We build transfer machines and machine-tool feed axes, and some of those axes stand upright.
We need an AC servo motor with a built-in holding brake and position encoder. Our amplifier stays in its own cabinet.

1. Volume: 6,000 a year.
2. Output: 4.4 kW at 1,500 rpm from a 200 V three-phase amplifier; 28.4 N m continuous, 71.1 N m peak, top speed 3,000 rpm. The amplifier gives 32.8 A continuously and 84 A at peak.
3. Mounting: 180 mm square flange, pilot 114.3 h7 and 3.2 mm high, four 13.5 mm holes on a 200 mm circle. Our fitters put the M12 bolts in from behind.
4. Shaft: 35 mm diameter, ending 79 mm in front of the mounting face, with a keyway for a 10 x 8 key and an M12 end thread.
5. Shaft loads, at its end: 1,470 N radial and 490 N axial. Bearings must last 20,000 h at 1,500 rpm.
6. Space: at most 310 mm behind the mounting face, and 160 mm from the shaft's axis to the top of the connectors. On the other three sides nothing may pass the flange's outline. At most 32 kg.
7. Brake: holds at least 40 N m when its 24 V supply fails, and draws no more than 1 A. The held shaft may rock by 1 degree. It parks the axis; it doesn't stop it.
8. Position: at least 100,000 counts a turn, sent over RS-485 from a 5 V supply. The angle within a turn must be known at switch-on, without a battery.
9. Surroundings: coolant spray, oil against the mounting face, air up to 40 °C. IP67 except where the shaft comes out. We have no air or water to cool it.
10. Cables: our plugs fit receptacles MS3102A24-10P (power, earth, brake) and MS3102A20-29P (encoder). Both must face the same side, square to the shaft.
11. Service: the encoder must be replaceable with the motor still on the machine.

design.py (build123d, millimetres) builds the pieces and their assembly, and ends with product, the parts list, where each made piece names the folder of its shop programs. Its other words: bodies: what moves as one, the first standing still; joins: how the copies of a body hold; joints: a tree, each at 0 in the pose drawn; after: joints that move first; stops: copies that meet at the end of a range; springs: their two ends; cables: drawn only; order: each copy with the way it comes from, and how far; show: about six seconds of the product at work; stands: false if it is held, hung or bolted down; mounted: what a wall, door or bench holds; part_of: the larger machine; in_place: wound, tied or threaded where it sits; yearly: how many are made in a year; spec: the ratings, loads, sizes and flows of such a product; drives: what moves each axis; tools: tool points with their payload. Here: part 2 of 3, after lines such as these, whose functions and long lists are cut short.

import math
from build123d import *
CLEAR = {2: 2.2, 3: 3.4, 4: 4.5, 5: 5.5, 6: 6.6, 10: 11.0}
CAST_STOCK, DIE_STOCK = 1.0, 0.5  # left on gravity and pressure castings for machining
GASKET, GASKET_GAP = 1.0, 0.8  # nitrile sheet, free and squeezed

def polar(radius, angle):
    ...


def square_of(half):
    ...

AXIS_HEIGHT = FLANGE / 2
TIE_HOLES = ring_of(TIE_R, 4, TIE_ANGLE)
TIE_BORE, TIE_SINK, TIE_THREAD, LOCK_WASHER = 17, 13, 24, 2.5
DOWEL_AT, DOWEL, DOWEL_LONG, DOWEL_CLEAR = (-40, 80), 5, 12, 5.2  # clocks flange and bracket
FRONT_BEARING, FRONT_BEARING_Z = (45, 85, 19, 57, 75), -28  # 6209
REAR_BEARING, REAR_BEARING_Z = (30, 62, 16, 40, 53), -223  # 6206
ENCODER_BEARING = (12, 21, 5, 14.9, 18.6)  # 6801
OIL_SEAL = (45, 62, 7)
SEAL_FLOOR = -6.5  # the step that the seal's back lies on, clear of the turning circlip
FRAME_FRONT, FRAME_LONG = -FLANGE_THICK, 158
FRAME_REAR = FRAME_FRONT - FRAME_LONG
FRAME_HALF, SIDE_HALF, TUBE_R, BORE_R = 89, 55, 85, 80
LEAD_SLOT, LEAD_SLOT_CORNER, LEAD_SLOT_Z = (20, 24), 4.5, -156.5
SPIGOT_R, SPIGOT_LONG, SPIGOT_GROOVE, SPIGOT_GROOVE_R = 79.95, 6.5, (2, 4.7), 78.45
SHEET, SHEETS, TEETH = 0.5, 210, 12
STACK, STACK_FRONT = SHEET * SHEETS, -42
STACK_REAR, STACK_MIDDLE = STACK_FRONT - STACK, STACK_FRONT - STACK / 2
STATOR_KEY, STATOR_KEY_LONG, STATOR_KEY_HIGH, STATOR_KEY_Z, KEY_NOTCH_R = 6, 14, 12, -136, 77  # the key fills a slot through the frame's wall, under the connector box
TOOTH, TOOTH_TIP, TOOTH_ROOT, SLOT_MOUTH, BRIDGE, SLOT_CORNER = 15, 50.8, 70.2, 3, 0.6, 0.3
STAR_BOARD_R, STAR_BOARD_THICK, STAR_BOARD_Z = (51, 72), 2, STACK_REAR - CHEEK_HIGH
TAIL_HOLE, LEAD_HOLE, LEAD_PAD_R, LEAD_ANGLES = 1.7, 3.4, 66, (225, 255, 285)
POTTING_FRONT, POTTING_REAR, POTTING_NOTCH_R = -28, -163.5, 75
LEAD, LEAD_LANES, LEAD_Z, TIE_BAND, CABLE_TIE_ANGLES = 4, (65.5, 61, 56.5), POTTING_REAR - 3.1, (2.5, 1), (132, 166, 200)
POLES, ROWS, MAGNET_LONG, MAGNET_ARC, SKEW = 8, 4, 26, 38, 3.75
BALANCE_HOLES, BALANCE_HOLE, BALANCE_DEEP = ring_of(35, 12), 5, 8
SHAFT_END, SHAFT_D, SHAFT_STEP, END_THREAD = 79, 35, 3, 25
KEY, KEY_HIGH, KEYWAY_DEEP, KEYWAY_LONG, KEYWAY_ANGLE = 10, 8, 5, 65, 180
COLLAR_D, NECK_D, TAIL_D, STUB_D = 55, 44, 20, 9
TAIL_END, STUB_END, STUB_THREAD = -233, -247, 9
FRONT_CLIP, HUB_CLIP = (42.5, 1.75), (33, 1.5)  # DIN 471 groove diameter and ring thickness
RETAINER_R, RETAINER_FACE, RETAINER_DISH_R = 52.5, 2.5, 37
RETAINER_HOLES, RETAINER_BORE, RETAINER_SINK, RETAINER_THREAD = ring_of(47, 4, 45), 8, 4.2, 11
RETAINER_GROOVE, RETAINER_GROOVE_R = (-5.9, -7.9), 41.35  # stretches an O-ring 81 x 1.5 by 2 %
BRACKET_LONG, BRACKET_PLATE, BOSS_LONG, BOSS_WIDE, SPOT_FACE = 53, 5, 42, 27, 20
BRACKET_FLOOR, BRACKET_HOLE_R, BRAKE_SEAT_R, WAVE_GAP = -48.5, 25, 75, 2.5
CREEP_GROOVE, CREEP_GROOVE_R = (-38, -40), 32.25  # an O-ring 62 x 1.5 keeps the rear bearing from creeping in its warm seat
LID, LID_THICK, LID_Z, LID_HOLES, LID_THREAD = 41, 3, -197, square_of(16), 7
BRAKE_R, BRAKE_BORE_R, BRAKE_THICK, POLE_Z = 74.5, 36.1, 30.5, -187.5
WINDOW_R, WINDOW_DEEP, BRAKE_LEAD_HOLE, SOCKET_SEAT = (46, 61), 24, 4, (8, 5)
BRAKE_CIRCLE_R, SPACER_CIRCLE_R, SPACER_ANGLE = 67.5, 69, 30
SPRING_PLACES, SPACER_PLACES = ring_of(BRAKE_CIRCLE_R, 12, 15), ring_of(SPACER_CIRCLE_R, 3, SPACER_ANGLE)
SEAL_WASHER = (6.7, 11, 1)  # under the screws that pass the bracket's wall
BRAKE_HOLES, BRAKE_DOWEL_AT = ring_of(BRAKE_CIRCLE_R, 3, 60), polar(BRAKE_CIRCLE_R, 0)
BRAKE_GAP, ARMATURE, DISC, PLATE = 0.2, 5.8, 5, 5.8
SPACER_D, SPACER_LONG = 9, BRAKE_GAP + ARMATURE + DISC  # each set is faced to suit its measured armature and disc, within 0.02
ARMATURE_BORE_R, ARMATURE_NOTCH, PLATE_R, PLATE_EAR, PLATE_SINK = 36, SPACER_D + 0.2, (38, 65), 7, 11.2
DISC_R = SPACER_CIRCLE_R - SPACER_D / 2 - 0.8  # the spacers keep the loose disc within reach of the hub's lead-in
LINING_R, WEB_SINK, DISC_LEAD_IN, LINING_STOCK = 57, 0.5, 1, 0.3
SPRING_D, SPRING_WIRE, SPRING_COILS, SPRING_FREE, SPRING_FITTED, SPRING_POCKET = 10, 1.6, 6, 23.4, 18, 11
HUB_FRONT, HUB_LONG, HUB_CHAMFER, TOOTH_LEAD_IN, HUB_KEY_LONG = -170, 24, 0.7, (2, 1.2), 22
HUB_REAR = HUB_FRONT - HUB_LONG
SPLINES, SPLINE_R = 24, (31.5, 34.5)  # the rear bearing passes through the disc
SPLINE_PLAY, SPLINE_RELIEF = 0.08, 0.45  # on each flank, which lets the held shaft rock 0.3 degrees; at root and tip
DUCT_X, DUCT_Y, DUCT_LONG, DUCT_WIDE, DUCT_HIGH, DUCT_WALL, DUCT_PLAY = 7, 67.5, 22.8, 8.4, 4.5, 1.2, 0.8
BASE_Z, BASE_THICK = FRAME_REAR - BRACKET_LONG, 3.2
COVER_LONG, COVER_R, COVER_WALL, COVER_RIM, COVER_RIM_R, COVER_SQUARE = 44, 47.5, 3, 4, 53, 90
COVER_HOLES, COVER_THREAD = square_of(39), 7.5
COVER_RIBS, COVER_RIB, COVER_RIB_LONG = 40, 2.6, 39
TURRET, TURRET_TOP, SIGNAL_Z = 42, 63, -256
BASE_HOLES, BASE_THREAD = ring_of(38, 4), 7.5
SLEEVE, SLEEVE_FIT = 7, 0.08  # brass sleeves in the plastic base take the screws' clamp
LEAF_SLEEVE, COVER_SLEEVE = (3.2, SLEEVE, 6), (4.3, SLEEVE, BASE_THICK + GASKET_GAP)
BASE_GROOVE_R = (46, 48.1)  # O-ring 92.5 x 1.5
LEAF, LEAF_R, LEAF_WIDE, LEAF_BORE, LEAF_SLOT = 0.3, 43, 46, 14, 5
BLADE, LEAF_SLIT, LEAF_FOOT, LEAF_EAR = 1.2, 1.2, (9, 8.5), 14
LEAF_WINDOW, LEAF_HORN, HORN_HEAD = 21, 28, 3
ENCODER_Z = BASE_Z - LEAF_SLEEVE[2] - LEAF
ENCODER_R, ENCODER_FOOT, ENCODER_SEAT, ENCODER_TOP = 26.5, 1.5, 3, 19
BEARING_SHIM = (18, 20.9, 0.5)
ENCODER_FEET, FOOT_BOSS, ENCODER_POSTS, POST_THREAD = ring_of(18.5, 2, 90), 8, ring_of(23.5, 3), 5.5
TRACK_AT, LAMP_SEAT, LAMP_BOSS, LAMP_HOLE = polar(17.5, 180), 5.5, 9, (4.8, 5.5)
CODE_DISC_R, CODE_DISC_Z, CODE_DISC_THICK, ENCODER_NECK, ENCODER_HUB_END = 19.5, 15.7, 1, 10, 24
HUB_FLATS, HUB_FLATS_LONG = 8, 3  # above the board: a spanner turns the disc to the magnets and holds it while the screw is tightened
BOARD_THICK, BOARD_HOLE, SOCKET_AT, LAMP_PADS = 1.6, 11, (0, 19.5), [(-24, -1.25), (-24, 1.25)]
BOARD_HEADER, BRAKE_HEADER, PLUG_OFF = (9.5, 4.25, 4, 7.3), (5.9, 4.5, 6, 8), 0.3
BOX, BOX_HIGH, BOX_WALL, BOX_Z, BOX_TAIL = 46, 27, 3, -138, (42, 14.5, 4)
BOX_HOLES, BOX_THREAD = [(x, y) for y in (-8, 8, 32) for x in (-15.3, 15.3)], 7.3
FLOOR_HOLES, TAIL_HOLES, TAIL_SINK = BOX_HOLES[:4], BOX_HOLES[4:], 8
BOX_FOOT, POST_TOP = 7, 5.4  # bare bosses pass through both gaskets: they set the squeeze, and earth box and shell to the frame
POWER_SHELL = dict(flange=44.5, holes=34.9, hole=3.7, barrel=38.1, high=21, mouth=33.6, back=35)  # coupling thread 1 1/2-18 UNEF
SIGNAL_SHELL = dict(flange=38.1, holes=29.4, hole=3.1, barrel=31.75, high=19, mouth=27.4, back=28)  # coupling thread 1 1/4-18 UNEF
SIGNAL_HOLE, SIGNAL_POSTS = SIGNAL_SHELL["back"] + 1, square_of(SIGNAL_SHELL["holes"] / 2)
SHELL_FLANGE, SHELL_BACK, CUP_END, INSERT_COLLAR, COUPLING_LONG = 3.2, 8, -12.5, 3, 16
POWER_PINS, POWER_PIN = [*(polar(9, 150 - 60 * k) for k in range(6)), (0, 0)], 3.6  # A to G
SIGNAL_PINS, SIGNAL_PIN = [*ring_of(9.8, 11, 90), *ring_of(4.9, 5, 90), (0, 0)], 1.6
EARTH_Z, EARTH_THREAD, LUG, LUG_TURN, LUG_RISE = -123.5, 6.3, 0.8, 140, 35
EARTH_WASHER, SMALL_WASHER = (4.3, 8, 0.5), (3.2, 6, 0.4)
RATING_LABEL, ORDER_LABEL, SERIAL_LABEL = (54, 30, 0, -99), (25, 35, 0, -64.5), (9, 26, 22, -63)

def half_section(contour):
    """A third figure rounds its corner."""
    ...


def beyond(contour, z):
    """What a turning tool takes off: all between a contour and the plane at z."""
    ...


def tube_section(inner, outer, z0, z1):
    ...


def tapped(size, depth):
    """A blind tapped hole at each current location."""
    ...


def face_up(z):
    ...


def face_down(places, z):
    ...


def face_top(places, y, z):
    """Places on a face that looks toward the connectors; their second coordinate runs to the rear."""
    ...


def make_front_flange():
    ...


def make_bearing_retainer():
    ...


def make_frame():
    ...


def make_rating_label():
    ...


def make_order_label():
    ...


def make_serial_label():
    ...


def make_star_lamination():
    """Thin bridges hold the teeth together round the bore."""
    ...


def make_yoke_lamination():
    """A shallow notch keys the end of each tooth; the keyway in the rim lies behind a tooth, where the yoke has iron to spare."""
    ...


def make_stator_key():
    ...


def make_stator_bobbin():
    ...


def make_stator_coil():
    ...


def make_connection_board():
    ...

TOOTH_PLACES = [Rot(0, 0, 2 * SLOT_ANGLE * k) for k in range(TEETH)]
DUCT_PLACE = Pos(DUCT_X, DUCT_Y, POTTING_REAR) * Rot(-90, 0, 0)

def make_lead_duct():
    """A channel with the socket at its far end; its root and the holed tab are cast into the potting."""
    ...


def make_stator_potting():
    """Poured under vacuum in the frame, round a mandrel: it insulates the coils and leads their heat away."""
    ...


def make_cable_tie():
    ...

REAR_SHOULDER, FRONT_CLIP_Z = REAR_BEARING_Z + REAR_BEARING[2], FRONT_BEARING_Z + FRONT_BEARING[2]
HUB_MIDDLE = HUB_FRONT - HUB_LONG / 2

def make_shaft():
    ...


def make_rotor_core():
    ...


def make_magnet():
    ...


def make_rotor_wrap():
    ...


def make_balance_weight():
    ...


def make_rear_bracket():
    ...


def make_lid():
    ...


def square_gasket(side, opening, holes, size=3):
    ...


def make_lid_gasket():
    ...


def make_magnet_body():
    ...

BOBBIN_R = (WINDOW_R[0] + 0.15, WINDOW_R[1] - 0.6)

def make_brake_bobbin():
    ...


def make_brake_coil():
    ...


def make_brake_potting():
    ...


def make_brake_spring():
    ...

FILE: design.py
def make_brake_armature():
    with BuildPart() as armature:
        with BuildSketch() as outline:
            Circle(BRAKE_R)
            with PolarLocations(SPACER_CIRCLE_R - ARMATURE_NOTCH / 2, len(SPACER_PLACES), SPACER_ANGLE):
                SlotOverall(30, ARMATURE_NOTCH, align=(Align.MIN, Align.CENTER), mode=Mode.SUBTRACT)
            with Locations((DUCT_X, DUCT_Y - DUCT_PLAY)):  # clears the lead duct
                RectangleRounded(DUCT_WIDE + 2 * DUCT_PLAY, 20, 1.5, align=(Align.CENTER, Align.MIN), mode=Mode.SUBTRACT)
            fillet([v for v in outline.vertices() if math.hypot(v.X, v.Y) > BRAKE_R - 0.01 and abs(v.Y) > 1], 2)
            Circle(ARMATURE_BORE_R, mode=Mode.SUBTRACT)
        extrude(amount=ARMATURE)
    return armature.part


def make_brake_plate():
    with BuildPart() as plate:
        with BuildSketch() as outline:
            Circle(PLATE_R[1])
            with PolarLocations(SPACER_CIRCLE_R + PLATE_EAR, len(SPACER_PLACES), SPACER_ANGLE):
                SlotOverall(30, 2 * PLATE_EAR, align=(Align.MAX, Align.CENTER))
            fillet([v for v in outline.vertices() if math.hypot(v.X, v.Y) < PLATE_R[1] + 0.01 and abs(v.Y) > 1], 4)
            Circle(PLATE_R[0], mode=Mode.SUBTRACT)
        extrude(amount=PLATE)
        with Locations(face_up(PLATE)), Locations(*SPACER_PLACES):
            CounterSinkHole(CLEAR[5] / 2, PLATE_SINK / 2, counter_sink_angle=90)
    return plate.part


SPACER_OUTSIDE = [(SPACER_D / 2 - 0.3, SPACER_LONG), (SPACER_D / 2, SPACER_LONG - 0.3), (SPACER_D / 2, 0.3), (SPACER_D / 2 - 0.3, 0)]


def make_brake_spacer():
    with BuildPart() as spacer:
        revolve(half_section([(0, SPACER_LONG), *SPACER_OUTSIDE, (0, 0)]), Axis.Z)
        Hole(CLEAR[5] / 2)
    return spacer.part


def spline_corners(play=0.0, relief=0.0):
    """Straight-flanked teeth; for the disc's grooves each flank stands off by play, and runs on along its own line by relief."""
    root, tip = Vector(polar(SPLINE_R[0], 5)), Vector(polar(SPLINE_R[1], 2.5))
    along = (tip - root).normalized()
    root, tip = (corner + along * relief + along.rotate(Axis.Z, 90) * play for corner in (root, tip))
    tooth = [Vector(root.X, -root.Y), Vector(tip.X, -tip.Y), tip, root]
    return [tuple(corner.rotate(Axis.Z, 360 * k / SPLINES))[:2] for k in range(SPLINES) for corner in tooth]


def disc_blank():
    low, high = -LINING_STOCK, DISC + LINING_STOCK
    with BuildPart() as blank:  # the web is thinner than the two lining faces
        revolve(half_section([(SPLINE_R[0] - 0.6, WEB_SINK), (LINING_R - 1, WEB_SINK), (LINING_R + 0.6, low), (DISC_R, low), (DISC_R - 0.15, high), (LINING_R + 0.6, high),
                              (LINING_R - 1, DISC - WEB_SINK), (SPLINE_R[1] + 1, DISC - WEB_SINK), (SPLINE_R[0] - 0.4, DISC - WEB_SINK - DISC_LEAD_IN)]), Axis.Z)
    return blank.part


def make_friction_disc():
    with BuildPart() as disc:
        add(disc_blank())
        split(bisect_by=Plane.XY)
        split(bisect_by=Plane.XY.offset(DISC), keep=Keep.BOTTOM)
        with BuildSketch():
            Polygon(*spline_corners(SPLINE_PLAY, SPLINE_RELIEF), align=None)
        extrude(amount=DISC, mode=Mode.SUBTRACT)
    return disc.part


def hub_outline(bore):
    with BuildSketch() as outline:
        Polygon(*spline_corners(), align=None)
        fillet(outline.vertices(), 0.5)
        Circle(bore / 2, mode=Mode.SUBTRACT)
        with Locations((SHAFT_D / 2 + 3.3, 0)):  # DIN 6885 keyway
            RectangleRounded(10, KEY + 0.04, 0.3, align=(Align.MAX, Align.CENTER), mode=Mode.SUBTRACT)
    return outline.sketch


HUB_LEAD_IN = [(SPLINE_R[1] - TOOTH_LEAD_IN[0], 0), (SPLINE_R[1] - 0.3, TOOTH_LEAD_IN[1]), (SPLINE_R[1] + 1, TOOTH_LEAD_IN[1])]  # guides the disc on, and ends in a flat for the punch


def make_brake_hub():
    with BuildPart() as hub:
        extrude(hub_outline(SHAFT_D), amount=HUB_LONG)
        with Locations(face_up(HUB_LONG), *face_down([(0, 0)], 0)):
            CounterSinkHole(SHAFT_D / 2 - 1, SHAFT_D / 2 + HUB_CHAMFER, 2, 90)
        revolve(beyond(HUB_LEAD_IN, -1), Axis.Z, mode=Mode.SUBTRACT)
    return hub.part


def make_hub_key():
    with BuildPart() as key:
        with BuildSketch(Plane.YZ):
            SlotOverall(HUB_KEY_LONG, KEY, rotation=90)
        extrude(amount=KEY_HIGH)
    return key.part


# ---------------------------------------------------------------- encoder housing, z toward the rear


def housing_shapes():
    """The three shapes whose union is the outline of the cover's rim, its gasket and the base plate."""
    with BuildSketch() as round_part:
        Circle(COVER_RIM_R)
    with BuildSketch() as ears:
        RectangleRounded(COVER_SQUARE, COVER_SQUARE, 6)
    with BuildSketch() as tab:
        with Locations((0, TURRET_TOP)):
            RectangleRounded(TURRET + 1, 30, 1.5, align=(Align.CENTER, Align.MAX))
    return [round_part.sketch, ears.sketch, tab.sketch]


def make_encoder_base():
    with BuildPart() as base:
        for shape in housing_shapes():
            extrude(shape, amount=BASE_THICK, taper=1)
        revolve(half_section([(22, 0), (22.1, -2.5), (BRACKET_HOLE_R - 0.6, -2.5), (BRACKET_HOLE_R - 0.2, -2), (BRACKET_HOLE_R - 0.15, 0)]), Axis.Z)
        pilot = COVER_R - COVER_WALL - 0.3
        revolve(half_section([(pilot - 2, BASE_THICK), (pilot - 1.9, BASE_THICK + 2.5), (pilot - 0.5, BASE_THICK + 2.5), (pilot - 0.05, BASE_THICK + 2), (pilot, BASE_THICK)]), Axis.Z)
        revolve(half_section([(BASE_GROOVE_R[0], 0), (BASE_GROOVE_R[0] + 0.05, 1.15), (BASE_GROOVE_R[1] - 0.05, 1.15), (BASE_GROOVE_R[1], 0)]), Axis.Z, mode=Mode.SUBTRACT)
        Hole(TAIL_D / 2 + 1)
        with Locations(*COVER_HOLES, *BASE_HOLES[::2]):
            Hole((SLEEVE - SLEEVE_FIT) / 2)
        with Locations(*BASE_HOLES[1::2]):
            Hole(CLEAR[3] / 2)
    return base.part


TURRET_ROOM, TURRET_ROOF, SIGNAL_THREAD = TURRET - 2 * COVER_WALL, TURRET_TOP - 7.5, 4.8  # the screws' holes stay blind


def make_cover_gasket():
    with BuildPart() as gasket:
        with BuildSketch():
            add(housing_shapes())
            Circle(COVER_R - COVER_WALL, mode=Mode.SUBTRACT)
            with Locations((0, TURRET_ROOF)):
                RectangleRounded(TURRET_ROOM, 30, 2, align=(Align.CENTER, Align.MAX), mode=Mode.SUBTRACT)
            with Locations(*COVER_HOLES):
                Circle(SLEEVE / 2 + 0.1, mode=Mode.SUBTRACT)
        extrude(amount=GASKET)
    return gasket.part


COVER_Z = BASE_Z - BASE_THICK - GASKET_GAP


def cover_room(start):
    floor = COVER_LONG - COVER_WALL
    with BuildPart() as room:
        revolve(half_section([(0, start), (COVER_R - COVER_WALL, start), (COVER_R - COVER_WALL - 1.1, floor, 2), (0, floor)]), Axis.Z)
        with BuildSketch(Plane.XY.offset(start)):
            with Locations((0, TURRET_ROOF)):
                RectangleRounded(TURRET_ROOM, 30, 2.5, align=(Align.CENTER, Align.MAX))
        extrude(amount=floor - start, taper=1.5)
    return room.part


def signal_core():
    with BuildPart() as core:
        with Locations(*face_top([(0, 0)], TURRET_TOP + 2, COVER_Z - SIGNAL_Z)):
            Cone(SIGNAL_HOLE / 2 - 1, SIGNAL_HOLE / 2 - 0.4, 12, align=(Align.CENTER, Align.CENTER, Align.MAX))
    return core.part


def cover_casting():
    face = Plane.XY.offset(-DIE_STOCK)
    with BuildPart() as casting:
        for shape in housing_shapes()[:2]:
            extrude(shape.moved(face.location), amount=COVER_RIM + DIE_STOCK, taper=2)
        revolve(half_section([(0, 0), (COVER_R, 0), (COVER_R - 1.1, COVER_LONG, 3), (0, COVER_LONG)]), Axis.Z)
        with BuildSketch(Plane.XY.offset(COVER_RIM - 1)):
            ribs = [360 * (k + 0.5) / COVER_RIBS for k in range(COVER_RIBS)]
            with Locations(*[Rot(0, 0, a) * Pos(COVER_RIM_R - 0.3, 0) for a in ribs if abs(a - 90) > 27]):
                Rectangle(9, COVER_RIB, align=(Align.MAX, Align.CENTER))
        extrude(amount=COVER_RIB_LONG - COVER_RIM + 1, taper=0.9)
        with BuildSketch(face):  # the turret under the signal receptacle
            with Locations((0, TURRET_TOP + 1.1)):
                RectangleRounded(TURRET, 30, 1.5, align=(Align.CENTER, Align.MAX))
        extrude(amount=COVER_LONG + DIE_STOCK, taper=1)
        add([cover_room(-DIE_STOCK), signal_core()], mode=Mode.SUBTRACT)
    return casting.part


def make_encoder_cover():
    with BuildPart() as cover:
        add(cover_casting())
        split(bisect_by=Plane.XY)
        split(bisect_by=Plane.XZ.offset(-TURRET_TOP))
        with Locations(face_up(COVER_RIM)), Locations(*COVER_HOLES):
            Hole(CLEAR[4] / 2, COVER_RIM)
        with Locations(*face_top([(0, 0)], TURRET_TOP, COVER_Z - SIGNAL_Z)):
            Hole(SIGNAL_HOLE / 2, TURRET_TOP - TURRET_ROOF + 1.7)
            with Locations(*SIGNAL_POSTS):
                tapped(3, SIGNAL_THREAD)
    return cover.part


# ---------------------------------------------------------------- encoder


def make_leaf_spring():
    """A flat cross coupling: four blades along x tie the encoder's feet to the middle plate, and four along y tie that to the ears.
    It gives along the shaft and across it (80 and 150 N a mm), and is stiff against turning (2,350 N m a radian)."""
    edge, ear_root = LEAF_WIDE / 2, LEAF_HORN + LEAF_SLIT
    with BuildSketch() as window:
        with Locations((0, edge - BLADE)):
            Rectangle(2 * LEAF_WINDOW, LEAF_FOOT[1] + LEAF_SLIT - BLADE, align=(Align.CENTER, Align.MAX))
        with Locations((0, edge)):
            Rectangle(*LEAF_FOOT, align=(Align.CENTER, Align.MAX), mode=Mode.SUBTRACT)
        fillet(window.vertices(), 1)
    with BuildPart() as leaf:
        with BuildSketch() as outline:
            Rectangle(2 * (ear_root + BLADE), LEAF_WIDE)
            Rectangle(2 * LEAF_R, LEAF_EAR)
            fillet(outline.vertices(), 1)
            Circle(LEAF_BORE / 2, mode=Mode.SUBTRACT)
            with PolarLocations(0, 2):
                add(window.sketch, mode=Mode.SUBTRACT)
            with GridLocations(LEAF_HORN + ear_root, 0, 2, 1):
                SlotOverall(LEAF_WIDE - 2 * HORN_HEAD, LEAF_SLIT, rotation=90, mode=Mode.SUBTRACT)
            with Locations(*ENCODER_FEET):
                Circle(CLEAR[3] / 2, mode=Mode.SUBTRACT)
            with Locations(*BASE_HOLES[::2]):  # slots, to trim the encoder's angle to the magnets
                SlotCenterToCenter(LEAF_SLOT, CLEAR[3], rotation=90, mode=Mode.SUBTRACT)
        extrude(amount=LEAF)
    return leaf.part


def make_bearing_shim():
    """It parts the outer rings only, so that 15 N on the front inner ring preloads the pair back to back while the glue cures."""
    return flat_washer(*BEARING_SHIM)


ENCODER_BEARING_Z = (ENCODER_SEAT, ENCODER_SEAT + ENCODER_BEARING[2] + BEARING_SHIM[2])
ENCODER_BOSS_TOP = ENCODER_BEARING_Z[1] + ENCODER_BEARING[2]
ENCODER_SEAT_R = 21.02 / 2
ENCODER_BORE = [(ENCODER_SEAT_R + 0.5, ENCODER_BOSS_TOP + 0.2), (ENCODER_SEAT_R, ENCODER_BOSS_TOP - 0.3), (ENCODER_SEAT_R, ENCODER_SEAT), (9.5, ENCODER_SEAT), (9.5, 0)]


def encoder_casting():
    floor = ENCODER_FOOT + 2.5
    with BuildPart() as casting:
        revolve(half_section([(9, ENCODER_FOOT), (ENCODER_R, ENCODER_FOOT), (ENCODER_R - 0.3, ENCODER_BOSS_TOP), (24.2, ENCODER_BOSS_TOP), (23.7, floor, 0.8), (14, floor, 0.8),
                              (13.5, ENCODER_BOSS_TOP), (10.2, ENCODER_BOSS_TOP), (9.8, ENCODER_SEAT + DIE_STOCK), (9.1, ENCODER_SEAT + DIE_STOCK)]), Axis.Z)
        for places, radius, top in ((ENCODER_POSTS, 2.8, ENCODER_TOP + DIE_STOCK), (ENCODER_FEET, 3.4, FOOT_BOSS), ([TRACK_AT], 4.5, LAMP_BOSS)):
            with BuildSketch(Plane.XY.offset(floor - 1)):
                with Locations(*places):
                    Circle(radius)
            extrude(amount=top - floor + 1, taper=1.5)
        with BuildSketch(Plane.XY.offset(ENCODER_FOOT)):
            with Locations(*ENCODER_FEET):
                Circle(3.5)
        extrude(amount=-ENCODER_FOOT, taper=5)
    return casting.part


def make_encoder_body():
    with BuildPart() as body:
        add(encoder_casting())
        revolve(beyond([*ENCODER_BORE, (0, 0)], ENCODER_TOP), Axis.Z, mode=Mode.SUBTRACT)
        split(bisect_by=Plane.XY.offset(ENCODER_TOP), keep=Keep.BOTTOM)
        with Locations(face_up(ENCODER_TOP)), Locations(*ENCODER_POSTS):
            tapped(2, POST_THREAD)
        with Locations(*ENCODER_FEET):
            Hole(3 / 2)
        with Locations(*face_down([TRACK_AT], 0)):
            CounterBoreHole(LAMP_HOLE[0] / 2, LAMP_HOLE[1] / 2, LAMP_SEAT + 1)
    return body.part


ENCODER_JOURNAL_R, STUB_DEEP = 11.98 / 2, ENCODER_Z - STUB_END
ENCODER_HUB_FRONT = [(ENCODER_JOURNAL_R - 0.3, 1), (ENCODER_JOURNAL_R, 1.5), (ENCODER_JOURNAL_R, ENCODER_BOSS_TOP), (7.2, ENCODER_BOSS_TOP), (7.2, ENCODER_BOSS_TOP + 0.7), (10, ENCODER_BOSS_TOP + 0.7)]
ENCODER_HUB_REAR = [(10, CODE_DISC_Z), (ENCODER_NECK / 2 - 0.02, CODE_DISC_Z), (ENCODER_NECK / 2 - 0.02, ENCODER_HUB_END - 0.3), (ENCODER_NECK / 2 - 0.32, ENCODER_HUB_END)]
ENCODER_HUB_BORE = [(STUB_D / 2 + 0.4, 1), (STUB_D / 2, 1.4), (STUB_D / 2, STUB_DEEP), (CLEAR[4] / 2, STUB_DEEP)]


def make_encoder_hub():
    with BuildPart() as hub:
        revolve(half_section([*ENCODER_HUB_FRONT, *ENCODER_HUB_REAR, (CLEAR[4] / 2, ENCODER_HUB_END), *reversed(ENCODER_HUB_BORE)]), Axis.Z)
        with Locations(face_up(ENCODER_HUB_END)), PolarLocations(HUB_FLATS / 2, 2):
            Box(ENCODER_NECK, ENCODER_NECK, HUB_FLATS_LONG, align=(Align.MIN, Align.CENTER, Align.MAX), mode=Mode.SUBTRACT)
    return hub.part


def make_code_disc():
    with BuildPart() as disc:
        revolve(tube_section(ENCODER_NECK / 2, CODE_DISC_R, 0, CODE_DISC_THICK), Axis.Z)
    return disc.part


DISC_RING_R, DISC_RING_THICK = 9, 1.5


def make_disc_ring():
    with BuildPart() as ring:
        revolve(tube_section(ENCODER_NECK / 2 + 0.05, DISC_RING_R, 0, DISC_RING_THICK), Axis.Z)
    return ring.part


def make_encoder_board():
    with BuildPart() as board:
        with BuildSketch():
            Circle(ENCODER_R)
            Circle(BOARD_HOLE / 2, mode=Mode.SUBTRACT)
            with Locations(*ENCODER_POSTS):
                Circle(CLEAR[2] / 2, mode=Mode.SUBTRACT)
        extrude(amount=BOARD_THICK)
    return board.part


def make_lamp():
    """TO-46 can with a lens"""
    with BuildPart() as lamp:
        revolve(half_section([(0, 0), (2.7, 0), (2.7, 1), (2.35, 1), (2.35, 4.6), (2, 4.6), (2, 6.2, 1.5), (0, 6.2)]), Axis.Z)
        with GridLocations(2.5, 0, 2, 1):
            Box(0.5, 0.5, 4, align=(Align.CENTER, Align.CENTER, Align.MAX))
    return lamp.part


def header(wide, deep, high, mated):
    """Its mouth lies off centre, and one wall has a window for the plug's catch."""
    with BuildPart() as socket:
        Box(wide, deep, high, align=(Align.CENTER, Align.CENTER, Align.MIN))
        with Locations((0, PLUG_OFF, 1)):
            Box(wide - 1.4, deep - 1.6, high, align=(Align.CENTER, Align.CENTER, Align.MIN), mode=Mode.SUBTRACT)
        with Locations((0, 0, 1.5)):
            Box(2.2, deep, 1.2, align=(Align.CENTER, Align.MIN, Align.MIN), mode=Mode.SUBTRACT)
    return socket.part


def header_plug(wide, deep, high, mated):
    side = PLUG_OFF + (deep - 1.7) / 2
    with BuildPart() as plug:
        with Locations((0, PLUG_OFF, 1)):
            Box(wide - 1.5, deep - 1.7, mated - 1, align=(Align.CENTER, Align.CENTER, Align.MIN))
        with BuildSketch(Plane.YZ):  # the catch, with its lead-in
            Polygon((side, 1.6), (side + 0.4, 2.6), (side, 2.6), align=None)
        extrude(amount=1, both=True)
    return plug.part


# ---------------------------------------------------------------- connector box and receptacles, z up

BOX_POSTS, BOX_POST_THREAD = square_of(POWER_SHELL["holes"] / 2), 7.5
BOX_OPENING = (LEAD_SLOT[0] + 1, BOX - 2 * BOX_WALL - 2)
KEY_BAR = 4  # a bar across the floor's opening shuts the stator's key in its slot


def box_casting():
    base, top = Plane.XY.offset(-DIE_STOCK), BOX_HIGH + DIE_STOCK
    with BuildPart() as casting:
        with BuildSketch(base):
            RectangleRounded(BOX + 0.5, BOX + 0.5, 2.5)
        extrude(amount=top + DIE_STOCK, taper=1)
        with BuildSketch(base):  # the tail covers the rest of the lead opening
            with Locations((0, BOX / 2 + BOX_TAIL[1])):
                RectangleRounded(BOX_TAIL[0], BOX_TAIL[1] + 5, 2, align=(Align.CENTER, Align.MAX))
        extrude(amount=BOX_TAIL[2] + DIE_STOCK, taper=3)
        with BuildSketch(Plane.XY.offset(top)) as room:
            Rectangle(BOX - 2 * BOX_WALL + 0.6, BOX - 2 * BOX_WALL + 0.6)
            with Locations(*square_of(BOX / 2)):
                RectangleRounded(18, 18, 4, mode=Mode.SUBTRACT)
            fillet([v for v in room.vertices() if max(abs(v.X), abs(v.Y)) > BOX / 2 - BOX_WALL], 1.5)
        extrude(amount=BOX_WALL - top, taper=1.5, mode=Mode.SUBTRACT)
        with BuildSketch(base) as opening:
            Rectangle(*BOX_OPENING)
            with Locations((0, BOX_Z - STATOR_KEY_Z)):
                Rectangle(BOX, KEY_BAR, mode=Mode.SUBTRACT)
            fillet(opening.vertices(), 2)
        extrude(amount=BOX_WALL + DIE_STOCK, taper=3, mode=Mode.SUBTRACT)
        for face, places, boss, way in ((base, BOX_HOLES, BOX_FOOT, -1), (Plane.XY.offset(top), BOX_POSTS, POST_TOP, 1)):
            with BuildSketch(face):
                with Locations(*places):
                    Circle(boss / 2 + 0.3)
            extrude(amount=way * GASKET_GAP, taper=10)
    return casting.part


def make_connector_box():
    with BuildPart() as box:
        add(box_casting())
        split(bisect_by=Plane.XY.offset(-GASKET_GAP))
        split(bisect_by=Plane.XY.offset(BOX_HIGH + GASKET_GAP), keep=Keep.BOTTOM)
        for z, places, boss, way in ((0, BOX_HOLES, BOX_FOOT, -1), (BOX_HIGH, BOX_POSTS, POST_TOP, 1)):  # the gaskets' faces, milled round the bosses
            with BuildSketch(Plane.XY.offset(z)):
                Rectangle(2 * BOX, 2 * BOX)
                with Locations(*places):
                    Circle(boss / 2, mode=Mode.SUBTRACT)
            extrude(amount=way * GASKET_GAP, mode=Mode.SUBTRACT)
        with Locations(face_up(BOX_HIGH + GASKET_GAP)), Locations(*BOX_POSTS):
            tapped(3, BOX_POST_THREAD)
        with Locations(face_up(BOX_WALL)), Locations(*FLOOR_HOLES):
            Hole(CLEAR[4] / 2, BOX_WALL + GASKET_GAP)
        with Locations(face_up(BOX_TAIL[2])), Locations(*TAIL_HOLES):
            CounterBoreHole(CLEAR[4] / 2, TAIL_SINK / 2, BOX_TAIL[2] - BOX_WALL, BOX_TAIL[2] + GASKET_GAP)
    return box.part


def make_box_gasket():
    with BuildPart() as gasket:
        with BuildSketch():
            RectangleRounded(BOX, BOX, 2.5)
            with Locations((0, BOX / 2 + BOX_TAIL[1])):
                RectangleRounded(BOX_TAIL[0], BOX_TAIL[1] + 5, 2, align=(Align.CENTER, Align.MAX))
            RectangleRounded(BOX_OPENING[0] - 1, BOX_OPENING[1], 2, mode=Mode.SUBTRACT)
            with Locations(*BOX_HOLES):
                Circle(BOX_FOOT / 2 + 0.1, mode=Mode.SUBTRACT)
        extrude(amount=GASKET)
    return gasket.part


def make_power_gasket():
    opening = Circle(POWER_SHELL["back"] / 2 + 0.25)
    with BuildPart() as gasket:
        extrude(square_gasket(POWER_SHELL["flange"], opening, BOX_POSTS, POST_TOP), amount=GASKET)
    return gasket.part


def make_signal_gasket():
    opening = Circle(SIGNAL_SHELL["back"] / 2 + 0.25)
    with BuildPart() as gasket:
        extrude(square_gasket(SIGNAL_SHELL["flange"], opening, SIGNAL_POSTS), amount=GASKET)
    return gasket.part


def receptacle_shell(flange, holes, hole, barrel, high, mouth, back):
    top = SHELL_FLANGE + high
    with BuildPart() as shell:
        with BuildSketch():
            RectangleRounded(flange, flange, 4)
            with Locations(*square_of(holes / 2)):
                Circle(hole / 2, mode=Mode.SUBTRACT)
        extrude(amount=SHELL_FLANGE)
        # Threaded barrel with its run-out, and the insert's sleeve below the flange
        revolve(half_section([(0, -SHELL_BACK), (back / 2, -SHELL_BACK), (back / 2, 1), (barrel / 2 - 0.8, 1), (barrel / 2 - 0.8, top - COUPLING_LONG - 1), (barrel / 2, top - COUPLING_LONG),
                              (barrel / 2, top - 0.8), (barrel / 2 - 0.8, top), (0, top)]), Axis.Z)
        with Locations(face_up(top)):
            CounterBoreHole(back / 2 - 2, mouth / 2, high - 4)
        Cylinder(back / 2 - 1, INSERT_COLLAR, mode=Mode.SUBTRACT)
        with Locations((0, mouth / 2, SHELL_FLANGE + 4)):  # polarising key
            Box(3, 3, high - 5.5, align=(Align.CENTER, Align.CENTER, Align.MIN))
    return shell.part


def receptacle_insert(back, pins, pin):
    with BuildPart() as insert:
        with BuildSketch(Plane.XY.offset(-SHELL_BACK)):
            Circle(back / 2 - 2)
            with Locations(*pins):
                Circle(pin / 2, mode=Mode.SUBTRACT)
        extrude(amount=SHELL_BACK + SHELL_FLANGE + 4)
        revolve(tube_section(back / 2 - 2.1, back / 2 - 1, -INSERT_COLLAR / 2, INSERT_COLLAR / 2), Axis.Z)
        with Locations(*pins):
            Cylinder(0.7 * pin, INSERT_COLLAR, mode=Mode.SUBTRACT)
    return insert.part


def receptacle_pin(pin, high):
    with BuildPart() as contact:
        with Locations(face_up(CUP_END)):
            Cylinder(pin / 2, SHELL_FLANGE + high - 3 - CUP_END, align=(Align.CENTER, Align.CENTER, Align.MIN))
        fillet(contact.edges().sort_by(Axis.Z)[-1], 0.4 * pin)
        Cylinder(0.7 * pin, INSERT_COLLAR)
    return contact.part


def make_power_shell():
    return receptacle_shell(**POWER_SHELL)


def make_power_insert():
    return receptacle_insert(POWER_SHELL["back"], POWER_PINS, POWER_PIN)


def make_power_pin():
    return receptacle_pin(POWER_PIN, POWER_SHELL["high"])


def make_signal_shell():
    return receptacle_shell(**SIGNAL_SHELL)


def make_signal_insert():
    return receptacle_insert(SIGNAL_SHELL["back"], SIGNAL_PINS, SIGNAL_PIN)


def make_signal_pin():
    return receptacle_pin(SIGNAL_PIN, SIGNAL_SHELL["high"])


LUG_BARREL, BARREL_LONG = Pos(5.5, 0, 2.1) * Rot(0, 90 - LUG_RISE, 0), 7


def make_earth_lug():
    with BuildPart() as lug:
        with BuildSketch():
            Circle(4)
            Rectangle(7.5, 4, align=(Align.MIN, Align.CENTER))
            Circle(4.3 / 2, mode=Mode.SUBTRACT)
        extrude(amount=LUG)
        with Locations(LUG_BARREL):
            Cylinder(2.3, BARREL_LONG, align=(Align.CENTER, Align.CENTER, Align.MIN))
    return lug.part


# ---------------------------------------------------------------- standard parts


def cap_screw(size, length):
    """ISO 4762"""
    head, socket = {2: (3.8, 1.5), 3: (5.5, 2.5), 4: (7, 3), 5: (8.5, 4), 6: (10, 5), 10: (16, 8)}[size]
    tip = min(0.12 * size, 0.6)
    with BuildPart() as screw:
        revolve(half_section([(0, -length), (size / 2 - tip, -length), (size / 2, tip - length), (size / 2, 0), (head / 2, 0), (head / 2, 0.9 * size),
                              (head / 2 - 0.1 * size, size), (0, size)]), Axis.Z)
        with BuildSketch(Plane.XY.offset(size)):
            RegularPolygon(socket / 2, 6, major_radius=False)
        extrude(amount=-0.55 * size, mode=Mode.SUBTRACT)
    return screw.part


def button_screw(size, length):
    """ISO 7380"""
    head, socket = {3: (5.7, 2), 4: (7.6, 2.5)}[size]
    high, tip = 0.55 * size, min(0.12 * size, 0.6)
    with BuildPart() as screw:
        with BuildSketch(Plane.XZ):
            with BuildLine():
                Polyline((0.2 * head, high), (0, high), (0, -length), (size / 2 - tip, -length), (size / 2, tip - length), (size / 2, 0), (head / 2, 0), (head / 2, 0.15 * high))
                RadiusArc((0.2 * head, high), (head / 2, 0.15 * high), 0.6 * head)
            make_face()
        revolve(axis=Axis.Z)
        with BuildSketch(Plane.XY.offset(high)):
            RegularPolygon(socket / 2, 6, major_radius=False)
        extrude(amount=-0.6 * high, mode=Mode.SUBTRACT)
    return screw.part


def make_plate_screw():
    """ISO 10642 M5x25, from the top of its head"""
    size, length, socket = 5, 25, 3
    with BuildPart() as screw:
        revolve(half_section([(0, -length), (size / 2 - 0.5, -length), (size / 2, 0.5 - length), (size / 2, (size - PLATE_SINK) / 2), (PLATE_SINK / 2, 0), (0, 0)]), Axis.Z)
        with BuildSketch():
            RegularPolygon(socket / 2, 6, major_radius=False)
        extrude(amount=-0.4 * size, mode=Mode.SUBTRACT)
    return screw.part


def make_lock_washer():
    """DIN 7980, pressed flat"""
    with BuildPart() as washer:
        revolve(tube_section(5.1, 8, 0, LOCK_WASHER), Axis.Z)
        Box(10, 0.8, 3 * LOCK_WASHER, align=(Align.MIN, Align.CENTER, Align.CENTER), mode=Mode.SUBTRACT)
    return washer.part

def flat_washer(bore, outside, thick):
    with BuildPart() as washer:
        revolve(tube_section(bore / 2, outside / 2, 0, thick), Axis.Z)
    return washer.part


def make_dowel():
    with BuildPart() as dowel:
        Cylinder(DOWEL / 2, DOWEL_LONG, align=(Align.CENTER, Align.CENTER, Align.MIN))
        chamfer(dowel.edges().filter_by(GeomType.CIRCLE), DOWEL / 10)
    return dowel.part


def ball_track(bore, outside, width, play):
    with BuildSketch(Plane.XZ) as track:
        with Locations(((bore + outside) / 4, width / 2)):
            Circle(0.3 * (outside - bore) / 2 + play)
    return track.sketch


def inner_ring(bore, outside, width, shoulder, lip):
    edge = width / 18
    with BuildPart() as ring:
        revolve(half_section([(bore / 2 + edge, 0), (shoulder / 2, 0), (shoulder / 2, width), (bore / 2 + edge, width), (bore / 2, width - edge), (bore / 2, edge)]), Axis.Z)
        revolve(ball_track(bore, outside, width, 0.02), Axis.Z, mode=Mode.SUBTRACT)
    return ring.part


def outer_ring(bore, outside, width, shoulder, lip):
    edge, inside = width / 18, shoulder / 2 + 0.05
    with BuildPart() as ring:
        revolve(half_section([(inside, edge), (lip / 2, edge), (lip / 2, 0), (outside / 2 - edge, 0), (outside / 2, edge), (outside / 2, width - edge), (outside / 2 - edge, width),
                              (lip / 2, width), (lip / 2, width - edge), (inside, width - edge)]), Axis.Z)
        revolve(ball_track(bore, outside, width, 0), Axis.Z)
    return ring.part


def circlip(groove, thick, wide):
    """DIN 471"""
    with BuildPart() as clip:
        with BuildSketch():
            with Locations((-wide / 4, 0)):
                Circle(groove / 2 + 0.75 * wide)
            with Locations(*[polar(groove / 2 + 3, a) for a in (-12, 12)]):
                Circle(3.2)
                Circle(1.25, mode=Mode.SUBTRACT)
            Circle(groove / 2, mode=Mode.SUBTRACT)
            Rectangle(groove, 4, align=(Align.MIN, Align.CENTER), mode=Mode.SUBTRACT)
        extrude(amount=thick)
    return clip.part


def o_ring(bore, cord):
    with BuildPart() as ring:
        Torus((bore + cord) / 2, cord / 2)
    return ring.part


def make_oil_seal():
    shaft, outside, wide = OIL_SEAL[0] / 2, OIL_SEAL[1] / 2, OIL_SEAL[2]
    with BuildPart() as seal:  # from its back; the open side and the sealing lip face the machine's oil, with grease between the lips
        revolve(half_section([(shaft, 0), (outside - 0.5, 0), (outside, -0.5), (outside, 0.6 - wide), (outside - 0.6, -wide), (outside - 1.8, -wide), (outside - 1.8, -1.8), (shaft + 3, -1.8),
                              (shaft + 3, -6), (shaft + 1, -6), (shaft - 0.2, -4.5), (shaft + 1.2, -2), (shaft, -0.6)]), Axis.Z)
    return seal.part


def make_wave_spring():
    waves, strip, inner, outer = 4, 0.6, 25.8, 30.6
    swing = (WAVE_GAP + 0.4 - strip) / 2
    with BuildPart() as wave:
        for phase in range(0, 361, 30):
            with BuildSketch(Plane.XZ.rotated((0, 0, phase / waves))):
                with Locations(((inner + outer) / 2, WAVE_GAP / 2 + swing * math.cos(math.radians(phase)))):
                    Rectangle(outer - inner, strip)
        loft(ruled=True)
    with BuildPart() as spring:
        with PolarLocations(0, waves):
            add(wave.part)
    return spring.part


# ---------------------------------------------------------------- where things stand

MOTOR = Plane((0, 0, AXIS_HEIGHT), x_dir=(1, 0, 0), z_dir=(0, -1, 0)).location
ROTOR = MOTOR * Rot(0, 0, KEYWAY_ANGLE)


def ahead(z, x=0, y=0):
    return MOTOR * Pos(x, y, z)


def astern(z, x=0, y=0):
    return MOTOR * Pos(x, y, z) * Rot(0, 180, 0)


def on_top(y, z, x=0):
    return MOTOR * Pos(x, y, z) * Rot(-90, 0, 0)


STATOR, ENCODER = ahead(STACK_MIDDLE), astern(ENCODER_Z)
BOX_Y = FRAME_HALF + GASKET_GAP
POWER_Y, SIGNAL_Y = BOX_Y + BOX_HIGH + GASKET_GAP, TURRET_TOP + GASKET_GAP
POWER, SIGNAL = on_top(POWER_Y, BOX_Z), on_top(SIGNAL_Y, SIGNAL_Z)
SQUEEZE = (GASKET - GASKET_GAP) / 2
ARMATURE_Z = POLE_Z + BRAKE_GAP
PLATE_Z = POLE_Z + SPACER_LONG
BOARD_TOP = ENCODER_TOP + BOARD_THICK
OUTLET_Y, OUTLET_Z = BRAKE_R - SOCKET_SEAT[1], POLE_Z - WINDOW_DEEP / 2
DUCT_SOCKET_Y, DUCT_SOCKET_Z = DUCT_Y + DUCT_WALL, POTTING_REAR - DUCT_LONG + BRAKE_HEADER[1] / 2
BRAKE_SOCKETS = [on_top(OUTLET_Y, OUTLET_Z), on_top(DUCT_SOCKET_Y, DUCT_SOCKET_Z, DUCT_X)]
LUG_PLACE = Pos(0, FRAME_HALF + EARTH_WASHER[2], EARTH_Z) * Rot(-90, 0, LUG_TURN)

if __name__ == "__main__":
    star, yoke, bobbin, coil, magnet = make_star_lamination(), make_yoke_lamination(), make_stator_bobbin(), make_stator_coil(), make_magnet()
    washer, seal_washer, earth_washer, small_washer = make_lock_washer(), flat_washer(*SEAL_WASHER), flat_washer(*EARTH_WASHER), flat_washer(*SMALL_WASHER)
    dowel, register_ring, weight, tie = make_dowel(), o_ring(2 * SPIGOT_GROOVE_R, 2), make_balance_weight(), make_cable_tie()
    leaf_sleeve, cover_sleeve, brake_socket, brake_plug = flat_washer(*LEAF_SLEEVE), flat_washer(*COVER_SLEEVE), header(*BRAKE_HEADER), header_plug(*BRAKE_HEADER)
    spring, spacer, power_pin, signal_pin = make_brake_spring(), make_brake_spacer(), make_power_pin(), make_signal_pin()
    small_inner, small_outer = inner_ring(*ENCODER_BEARING), outer_ring(*ENCODER_BEARING)
    m2x6, m3x8, m3x10, m3x12, m4x6, m4x10, m4x12, m4x14, m4x20, m6x20, m10x25, m10x65 = (
        cap_screw(*size) for size in ((2, 6), (3, 8), (3, 10), (3, 12), (4, 6), (4, 10), (4, 12), (4, 14), (4, 20), (6, 20), (10, 25), (10, 65)))
    button_m3x6, button_m4x10, plate_screw = button_screw(3, 6), button_screw(4, 10), make_plate_screw()
    groove_middle = sum(SPIGOT_GROOVE) / 2
    assembly = Compound(children=[
        MOTOR * make_front_flange(),  # Front flange-1
        MOTOR * make_bearing_retainer(),  # Bearing retainer-1
        astern(SEAL_FLOOR) * make_oil_seal(),  # Oil seal-1
        ahead(sum(RETAINER_GROOVE) / 2) * o_ring(2 * RETAINER_GROOVE_R, 1.5),  # Retainer O-ring-1
        *[ahead(RETAINER_FACE - RETAINER_SINK, *at) * m4x12 for at in RETAINER_HOLES],  # Retainer screw
        ahead(FRONT_BEARING_Z) * outer_ring(*FRONT_BEARING),  # Front bearing outer-1
        ahead(FRONT_BEARING_Z) * inner_ring(*FRONT_BEARING),  # Front bearing inner-1
        ahead(FRONT_CLIP_Z) * circlip(*FRONT_CLIP, 4.7),  # Front circlip-1
        *[ahead(LOCK_WASHER - TIE_SINK, *at) * m10x25 for at in TIE_HOLES],  # Flange screw
        *[ahead(-TIE_SINK, *at) * washer for at in TIE_HOLES],  # Lock washer
        ahead(FRAME_FRONT) * make_frame(),  # Frame-1
        *[ahead(z) * register_ring for z in (FRAME_FRONT - groove_middle, FRAME_REAR + groove_middle)],  # Register O-ring
        *[ahead(z - DOWEL_LONG / 2, *at) * dowel for z, at in ((FRAME_FRONT, DOWEL_AT), (FRAME_REAR, DOWEL_AT), (POLE_Z - BRAKE_THICK, BRAKE_DOWEL_AT))],  # Dowel
        on_top(FRAME_HALF, RATING_LABEL[3], RATING_LABEL[2]) * make_rating_label(),  # Rating label-1
        on_top(FRAME_HALF, ORDER_LABEL[3], ORDER_LABEL[2]) * make_order_label(),  # Order label-1
        on_top(FRAME_HALF, SERIAL_LABEL[3], SERIAL_LABEL[2]) * make_serial_label(),  # Serial label-1
        *[ahead(STACK_REAR + k * SHEET) * star for k in range(SHEETS)],  # Star lamination
        *[ahead(STACK_REAR + k * SHEET) * yoke for k in range(SHEETS)],  # Yoke lamination
        on_top(KEY_NOTCH_R + SLOT_CORNER, STATOR_KEY_Z) * make_stator_key(),  # Stator key-1
        *[STATOR * place * bobbin for place in TOOTH_PLACES],  # Stator bobbin
        *[STATOR * place * coil for place in TOOTH_PLACES],  # Stator coil
        ahead(STAR_BOARD_Z - STAR_BOARD_THICK) * make_connection_board(),  # Connection board-1
        MOTOR * DUCT_PLACE * make_lead_duct(),  # Lead duct-1
        STATOR * make_stator_potting(),  # Stator potting-1
        *[ahead(LEAD_Z, *polar(LEAD_LANES[1], angle)) * Rot(0, 0, angle) * tie for angle in CABLE_TIE_ANGLES],  # Cable tie
        ROTOR * make_shaft(),  # Shaft-1
        ROTOR * Pos(0, 0, STACK_REAR) * make_rotor_core(),  # Rotor core-1
        *[ROTOR * Rot(0, 0, 360 * pole / POLES + SKEW * row) * Pos(0, 0, STACK_FRONT - STACK * (row + 0.5) / ROWS) * magnet for row in range(ROWS) for pole in range(POLES)],  # Magnet
        ROTOR * Pos(0, 0, STACK_REAR) * make_rotor_wrap(),  # Rotor wrap-1
        *[ROTOR * Pos(*BALANCE_HOLES[0], z) * weight for z in (STACK_FRONT - 1, STACK_REAR + BALANCE_DEEP)],  # Balance weight
        ROTOR * Pos(SHAFT_D / 2 - KEYWAY_DEEP, 0, HUB_MIDDLE) * make_hub_key(),  # Hub key-1
        ROTOR * Pos(0, 0, HUB_REAR) * make_brake_hub(),  # Brake hub-1
        ahead(HUB_REAR - HUB_CLIP[1]) * circlip(*HUB_CLIP, 3.9),  # Hub circlip-1
        ahead(REAR_BEARING_Z) * outer_ring(*REAR_BEARING),  # Rear bearing outer-1
        ahead(REAR_BEARING_Z) * inner_ring(*REAR_BEARING),  # Rear bearing inner-1
        ahead(REAR_BEARING_Z - WAVE_GAP) * make_wave_spring(),  # Wave spring-1
        ahead(FRAME_REAR + sum(CREEP_GROOVE) / 2) * o_ring(REAR_BEARING[1], 1.5),  # Bearing O-ring-1
        ahead(FRAME_REAR) * make_rear_bracket(),  # Rear bracket-1
        *[astern(FRAME_REAR - BOSS_LONG, *at) * washer for at in TIE_HOLES],  # Lock washer
        *[astern(FRAME_REAR - BOSS_LONG - LOCK_WASHER, *at) * m10x65 for at in TIE_HOLES],  # Bracket screw
        ahead(POLE_Z) * make_magnet_body(),  # Magnet body-1
        *[astern(BASE_Z, *at) * seal_washer for at in BRAKE_HOLES],  # Seal washer
        *[astern(BASE_Z - SEAL_WASHER[2], *at) * m6x20 for at in BRAKE_HOLES],  # Brake screw
        ahead(POLE_Z - WINDOW_DEEP) * make_brake_bobbin(),  # Brake bobbin-1
        ahead(POLE_Z - WINDOW_DEEP) * make_brake_coil(),  # Brake coil-1
        ahead(POLE_Z - WINDOW_DEEP) * make_brake_potting(),  # Brake potting-1
        *[place * brake_socket for place in BRAKE_SOCKETS],  # Brake socket
        *[place * brake_plug for place in BRAKE_SOCKETS],  # Brake plug
        *[ahead(ARMATURE_Z - SPRING_FITTED, *at) * spring for at in SPRING_PLACES],  # Brake spring
        ahead(ARMATURE_Z) * make_brake_armature(),  # Brake armature-1
        ROTOR * Pos(0, 0, ARMATURE_Z + ARMATURE) * make_friction_disc(),  # Friction disc-1
        *[ahead(POLE_Z, *at) * spacer for at in SPACER_PLACES],  # Brake spacer
        ahead(PLATE_Z) * make_brake_plate(),  # Brake plate-1
        *[ahead(PLATE_Z + PLATE, *at) * plate_screw for at in SPACER_PLACES],  # Plate screw
        on_top(FRAME_HALF - SQUEEZE, LID_Z) * make_lid_gasket(),  # Lid gasket-1
        on_top(BOX_Y, LID_Z) * make_lid(),  # Lid-1
        *[on_top(BOX_Y + LID_THICK, LID_Z) * Pos(*at) * small_washer for at in LID_HOLES],  # Small washer
        *[on_top(BOX_Y + LID_THICK, LID_Z) * Pos(*at, SMALL_WASHER[2]) * m3x10 for at in LID_HOLES],  # Lid screw
        on_top(FRAME_HALF - SQUEEZE, BOX_Z) * make_box_gasket(),  # Box gasket-1
        on_top(BOX_Y, BOX_Z) * make_connector_box(),  # Connector box-1
        *[on_top(BOX_Y + BOX_WALL, BOX_Z) * Pos(*at) * earth_washer for at in FLOOR_HOLES],  # Earth washer
        *[on_top(BOX_Y + BOX_WALL, BOX_Z) * Pos(*at, EARTH_WASHER[2]) * m4x10 for at in FLOOR_HOLES],  # Box screw
        *[on_top(BOX_Y + BOX_WALL, BOX_Z) * Pos(*at) * button_m4x10 for at in TAIL_HOLES],  # Tail screw
        on_top(FRAME_HALF, EARTH_Z) * earth_washer,  # Earth washer-5
        MOTOR * LUG_PLACE * make_earth_lug(),  # Earth lug-1
        MOTOR * LUG_PLACE * Pos(0, 0, LUG) * m4x6,  # Earth screw-1
        POWER * Pos(0, 0, SQUEEZE - GASKET) * make_power_gasket(),  # Power gasket-1
        POWER * make_power_shell(),  # Power shell-1
        POWER * make_power_insert(),  # Power insert-1
        *[POWER * Pos(*at) * power_pin for at in POWER_PINS],  # Power pin
        *[POWER * Pos(*at, SHELL_FLANGE) * small_washer for at in BOX_POSTS],  # Small washer
        *[POWER * Pos(*at, SHELL_FLANGE + SMALL_WASHER[2]) * m3x10 for at in BOX_POSTS],  # Power screw
        astern(BASE_Z) * make_encoder_base(),  # Encoder base-1
        *[astern(BASE_Z, *at) * leaf_sleeve for at in BASE_HOLES[::2]],  # Leaf sleeve
        *[astern(BASE_Z, *at) * cover_sleeve for at in COVER_HOLES],  # Cover sleeve
        ahead(BASE_Z - 0.5) * o_ring(92.5, 1.5),  # Base O-ring-1
        *[astern(BASE_Z - BASE_THICK, *at) * m3x8 for at in BASE_HOLES[1::2]],  # Base screw
        ENCODER * Pos(0, 0, -LEAF) * make_leaf_spring(),  # Leaf spring-1
        *[ENCODER * Pos(*at) * m3x12 for at in BASE_HOLES[::2]],  # Leaf screw
        *[ENCODER * Pos(*at, -LEAF) * Rot(180, 0, 0) * button_m3x6 for at in ENCODER_FEET],  # Foot screw
        ENCODER * make_encoder_body(),  # Encoder body-1
        *[ENCODER * Pos(0, 0, z) * small_outer for z in ENCODER_BEARING_Z],  # Encoder bearing outer
        *[ENCODER * Pos(0, 0, z) * small_inner for z in ENCODER_BEARING_Z],  # Encoder bearing inner
        ENCODER * Pos(0, 0, ENCODER_SEAT + ENCODER_BEARING[2]) * make_bearing_shim(),  # Bearing shim-1
        ENCODER * make_encoder_hub(),  # Encoder hub-1
        ENCODER * Pos(0, 0, CODE_DISC_Z) * make_code_disc(),  # Code disc-1
        ENCODER * Pos(0, 0, CODE_DISC_Z + CODE_DISC_THICK) * make_disc_ring(),  # Disc ring-1
        ENCODER * Pos(0, 0, ENCODER_HUB_END) * m4x20,  # Hub screw-1
        ENCODER * Pos(*TRACK_AT, LAMP_SEAT) * Rot(0, 0, 90) * make_lamp(),  # Lamp-1
        ENCODER * Pos(0, 0, ENCODER_TOP) * make_encoder_board(),  # Encoder board-1
        *[ENCODER * Pos(*at, BOARD_TOP) * m2x6 for at in ENCODER_POSTS],  # Board screw
        ENCODER * Pos(*SOCKET_AT, BOARD_TOP) * header(*BOARD_HEADER),  # Board socket-1
        ENCODER * Pos(*SOCKET_AT, BOARD_TOP) * header_plug(*BOARD_HEADER),  # Board plug-1
        astern(BASE_Z - BASE_THICK + SQUEEZE) * make_cover_gasket(),  # Cover gasket-1
        astern(COVER_Z) * make_encoder_cover(),  # Encoder cover-1
        *[astern(COVER_Z - COVER_RIM, *at) * m4x14 for at in COVER_HOLES],  # Cover screw
        SIGNAL * Pos(0, 0, SQUEEZE - GASKET) * make_signal_gasket(),  # Signal gasket-1
        SIGNAL * make_signal_shell(),  # Signal shell-1
        SIGNAL * make_signal_insert(),  # Signal insert-1
        *[SIGNAL * Pos(*at) * signal_pin for at in SIGNAL_PINS],  # Signal pin
        *[SIGNAL * Pos(*at, SHELL_FLANGE) * m3x8 for at in SIGNAL_POSTS],  # Signal screw
    ])


# ---------------------------------------------------------------- the product


def point(x, y, z):
    return [x, -z, y + AXIS_HEIGHT]


def way(x, y, z):
    return [x, -z, y]


def copies(name, count, first=1):
    return [f"{name}-{k}" for k in range(first, first + count)]


def put(names, side=None, travel=40):
    step = {"put": [names] if isinstance(names, str) else names}
    return {**step, "from": side, "travel": travel} if side else step


def made(folder, material, finish, **more):
    return {"folder": folder, "material": material, "finish": finish, **more}


def bought(name, material, finish, grams, **more):
    return {"bought": name, "material": material, "finish": finish, "grams": grams, **more}


def screw(name):
    return {"bought": name, "finish": "blackened steel"}


def cable(d, finish, *stations):
    return {"d": d, "finish": finish, "through": [["stator", point(*at), way(*heading)] for at, heading in stations]}


def round_rim(radius, angle, z=LEAD_Z, dive=0):
    """A lead on the potting's rear face, heading for the top."""
    return (*polar(radius, angle), z), (*polar(1, angle - 90), -dive)


def power_cup(k):
    return POWER_PINS[k][0], POWER_Y + CUP_END, BOX_Z - POWER_PINS[k][1]


def phase_lead(k, finish):
    """Long enough to be soldered to its pin outside the box; the slack is drawn back and tied round the rim."""
    lane, start = LEAD_LANES[k], LEAD_ANGLES[k]
    rim = [round_rim(LEAD_LANES[0] - k, start - 16), *(round_rim(lane, angle) for angle in (*range(start - 40, CABLE_TIE_ANGLES[-1], -30), *CABLE_TIE_ANGLES[::-1]))]
    return cable(LEAD, finish, round_rim(LEAD_PAD_R, start, STAR_BOARD_Z - STAR_BOARD_THICK, 0.7), *rim,
                 ((5 * k - 16, 67 - 2.2 * k, -167.2), (0.7, 0.7, -0.15)), ((4.5 * k - 7, 81 + 0.4 * k, -162.4), (0.13, 0.7, 0.66)),
                 ((5.3 * k - 7, 91, -150.5), (0.1 * k, 0.78, 0.62)), (power_cup(k), (0.1 * k, 1, -0.1 if k == 1 else 0.4)))


def earth_lead():
    """A loop behind the phase leads lets the receptacle be lifted off the box."""
    mouth = Plane(LUG_PLACE * LUG_BARREL * Pos(0, 0, BARREL_LONG))
    return cable(2.4, "green plastic", (tuple(mouth.origin), tuple(mouth.z_dir)), ((-12.5, 101, -146), (0.2, 0.2, -0.9)), ((1.5, 102.5, -156), (1, -0.1, 0.1)),
                 ((12, 101.5, -146.5), (0.2, 0, 0.9)), (power_cup(3), (-0.7, 0.5, 0.6)))


def coil_end(x):
    return cable(0.9, "yellow plastic", ((x, BOBBIN_R[1], OUTLET_Z), (0, 1, 0)), ((x, OUTLET_Y, OUTLET_Z), (0, 1, 0)))


def brake_link(x):
    """An arch under the lid, from one keyed plug to the other."""
    start, end = (x, OUTLET_Y + BRAKE_HEADER[3], OUTLET_Z - PLUG_OFF), (x + DUCT_X, DUCT_SOCKET_Y + BRAKE_HEADER[3], DUCT_SOCKET_Z - PLUG_OFF)
    return cable(1.1, "yellow plastic", (start, (0, 1, 0)), ((x + DUCT_X / 2, 85.5, (start[2] + end[2]) / 2), (0.4, 0, 0.9)), (end, (0, -1, 0)))


def brake_lead(k):
    """From the duct's socket, bonded along the duct's floor, and up into the box."""
    x, floor, cup = DUCT_X + 1 - 2 * k, DUCT_SOCKET_Y + 0.8, power_cup(4 + k)
    return cable(1.1, "yellow plastic", ((x, floor, DUCT_SOCKET_Z + BRAKE_HEADER[1] / 2), (0, 0, 1)), ((x, floor, -171), (0, 0, 1)), ((x, 75, -165.8), (0, 1, 0.15)),
                 ((x + 0.5, 82, -161.5), (0, 0.65, 0.75)), ((x + 1, 89.5, -148), (0, 0.4, 0.9)),
                 (((x - DUCT_X + cup[0]) / 2, 98, -139), (-0.3 - 0.2 * k, 0.5, 0.75)), (cup, (0, 0.9, 0.4)))


def signal_wire(k, finish, pin):
    """A loop behind the board lets the plug be reached with the cover lifted off."""
    x, y, z, bend = 1.25 * (k - 2), SOCKET_AT[1] + PLUG_OFF, ENCODER_Z - BOARD_TOP - BOARD_HEADER[3], 14
    return cable(1, finish, ((x, y, z), (0, 0, -1)), ((x, y - 5, z - 5), (0, -1, 0)), ((x, -8, z - 5), (0, -1, 0)), ((bend, x - 8 - bend, z - 5), (1, 0, 0)),
                 ((2 * bend - x, -8, z - 5), (0, 1, 0)), ((16 - 1.5 * x, 24, z - 4), (-0.6, 0.8, 0)), ((pin[0], SIGNAL_Y + CUP_END, SIGNAL_Z - pin[1]), (0, 1, 0)))


def lamp_lead(pad, y):
    x, front, edge = -TRACK_AT[0], ENCODER_Z - ENCODER_FOOT / 2 + 0.2, ENCODER_R + 1.6
    return cable(0.3, "orange plastic", ((x, y, ENCODER_Z - LAMP_SEAT + 4), (0, 0, 1)), ((x + 1.2, y, front), (1, 0, 0)), ((edge - 2, y, front), (1, 0, 0)), ((edge, y, front - 2), (0, 0, -1)),
                 ((edge, y, ENCODER_Z - BOARD_TOP), (0, 0, -1)), ((edge - 2, y, ENCODER_Z - BOARD_TOP - 2), (-1, 0, 0)), ((-pad, y, ENCODER_Z - BOARD_TOP), (0, 0, 1)))


FRONT, REAR, ABOVE = way(0, 0, 1), way(0, 0, -1), way(0, 1, 0)
BLACK = "#1c2421 paint"
STARS, YOKES, MAGNETS = copies("Star lamination", SHEETS), copies("Yoke lamination", SHEETS), copies("Magnet", POLES * ROWS)
BOBBINS, COILS = copies("Stator bobbin", TEETH), copies("Stator coil", TEETH)
SLEEVES = [*copies("Leaf sleeve", 2), *copies("Cover sleeve", len(COVER_HOLES))]
SPRINGS, SPACERS = copies("Brake spring", len(SPRING_PLACES)), copies("Brake spacer", len(SPACER_PLACES))
POWER_UNIT = ["Power shell-1", "Power insert-1", *copies("Power pin", len(POWER_PINS))]
SIGNAL_UNIT = ["Signal shell-1", "Signal insert-1", *copies("Signal pin", len(SIGNAL_PINS))]
POWER_NAME, SIGNAL_NAME = "receptacle MS3102A24-10P, 7 pins, 46 A 500 V", "receptacle MS3102A20-29P, 17 pins, 13 A 500 V"
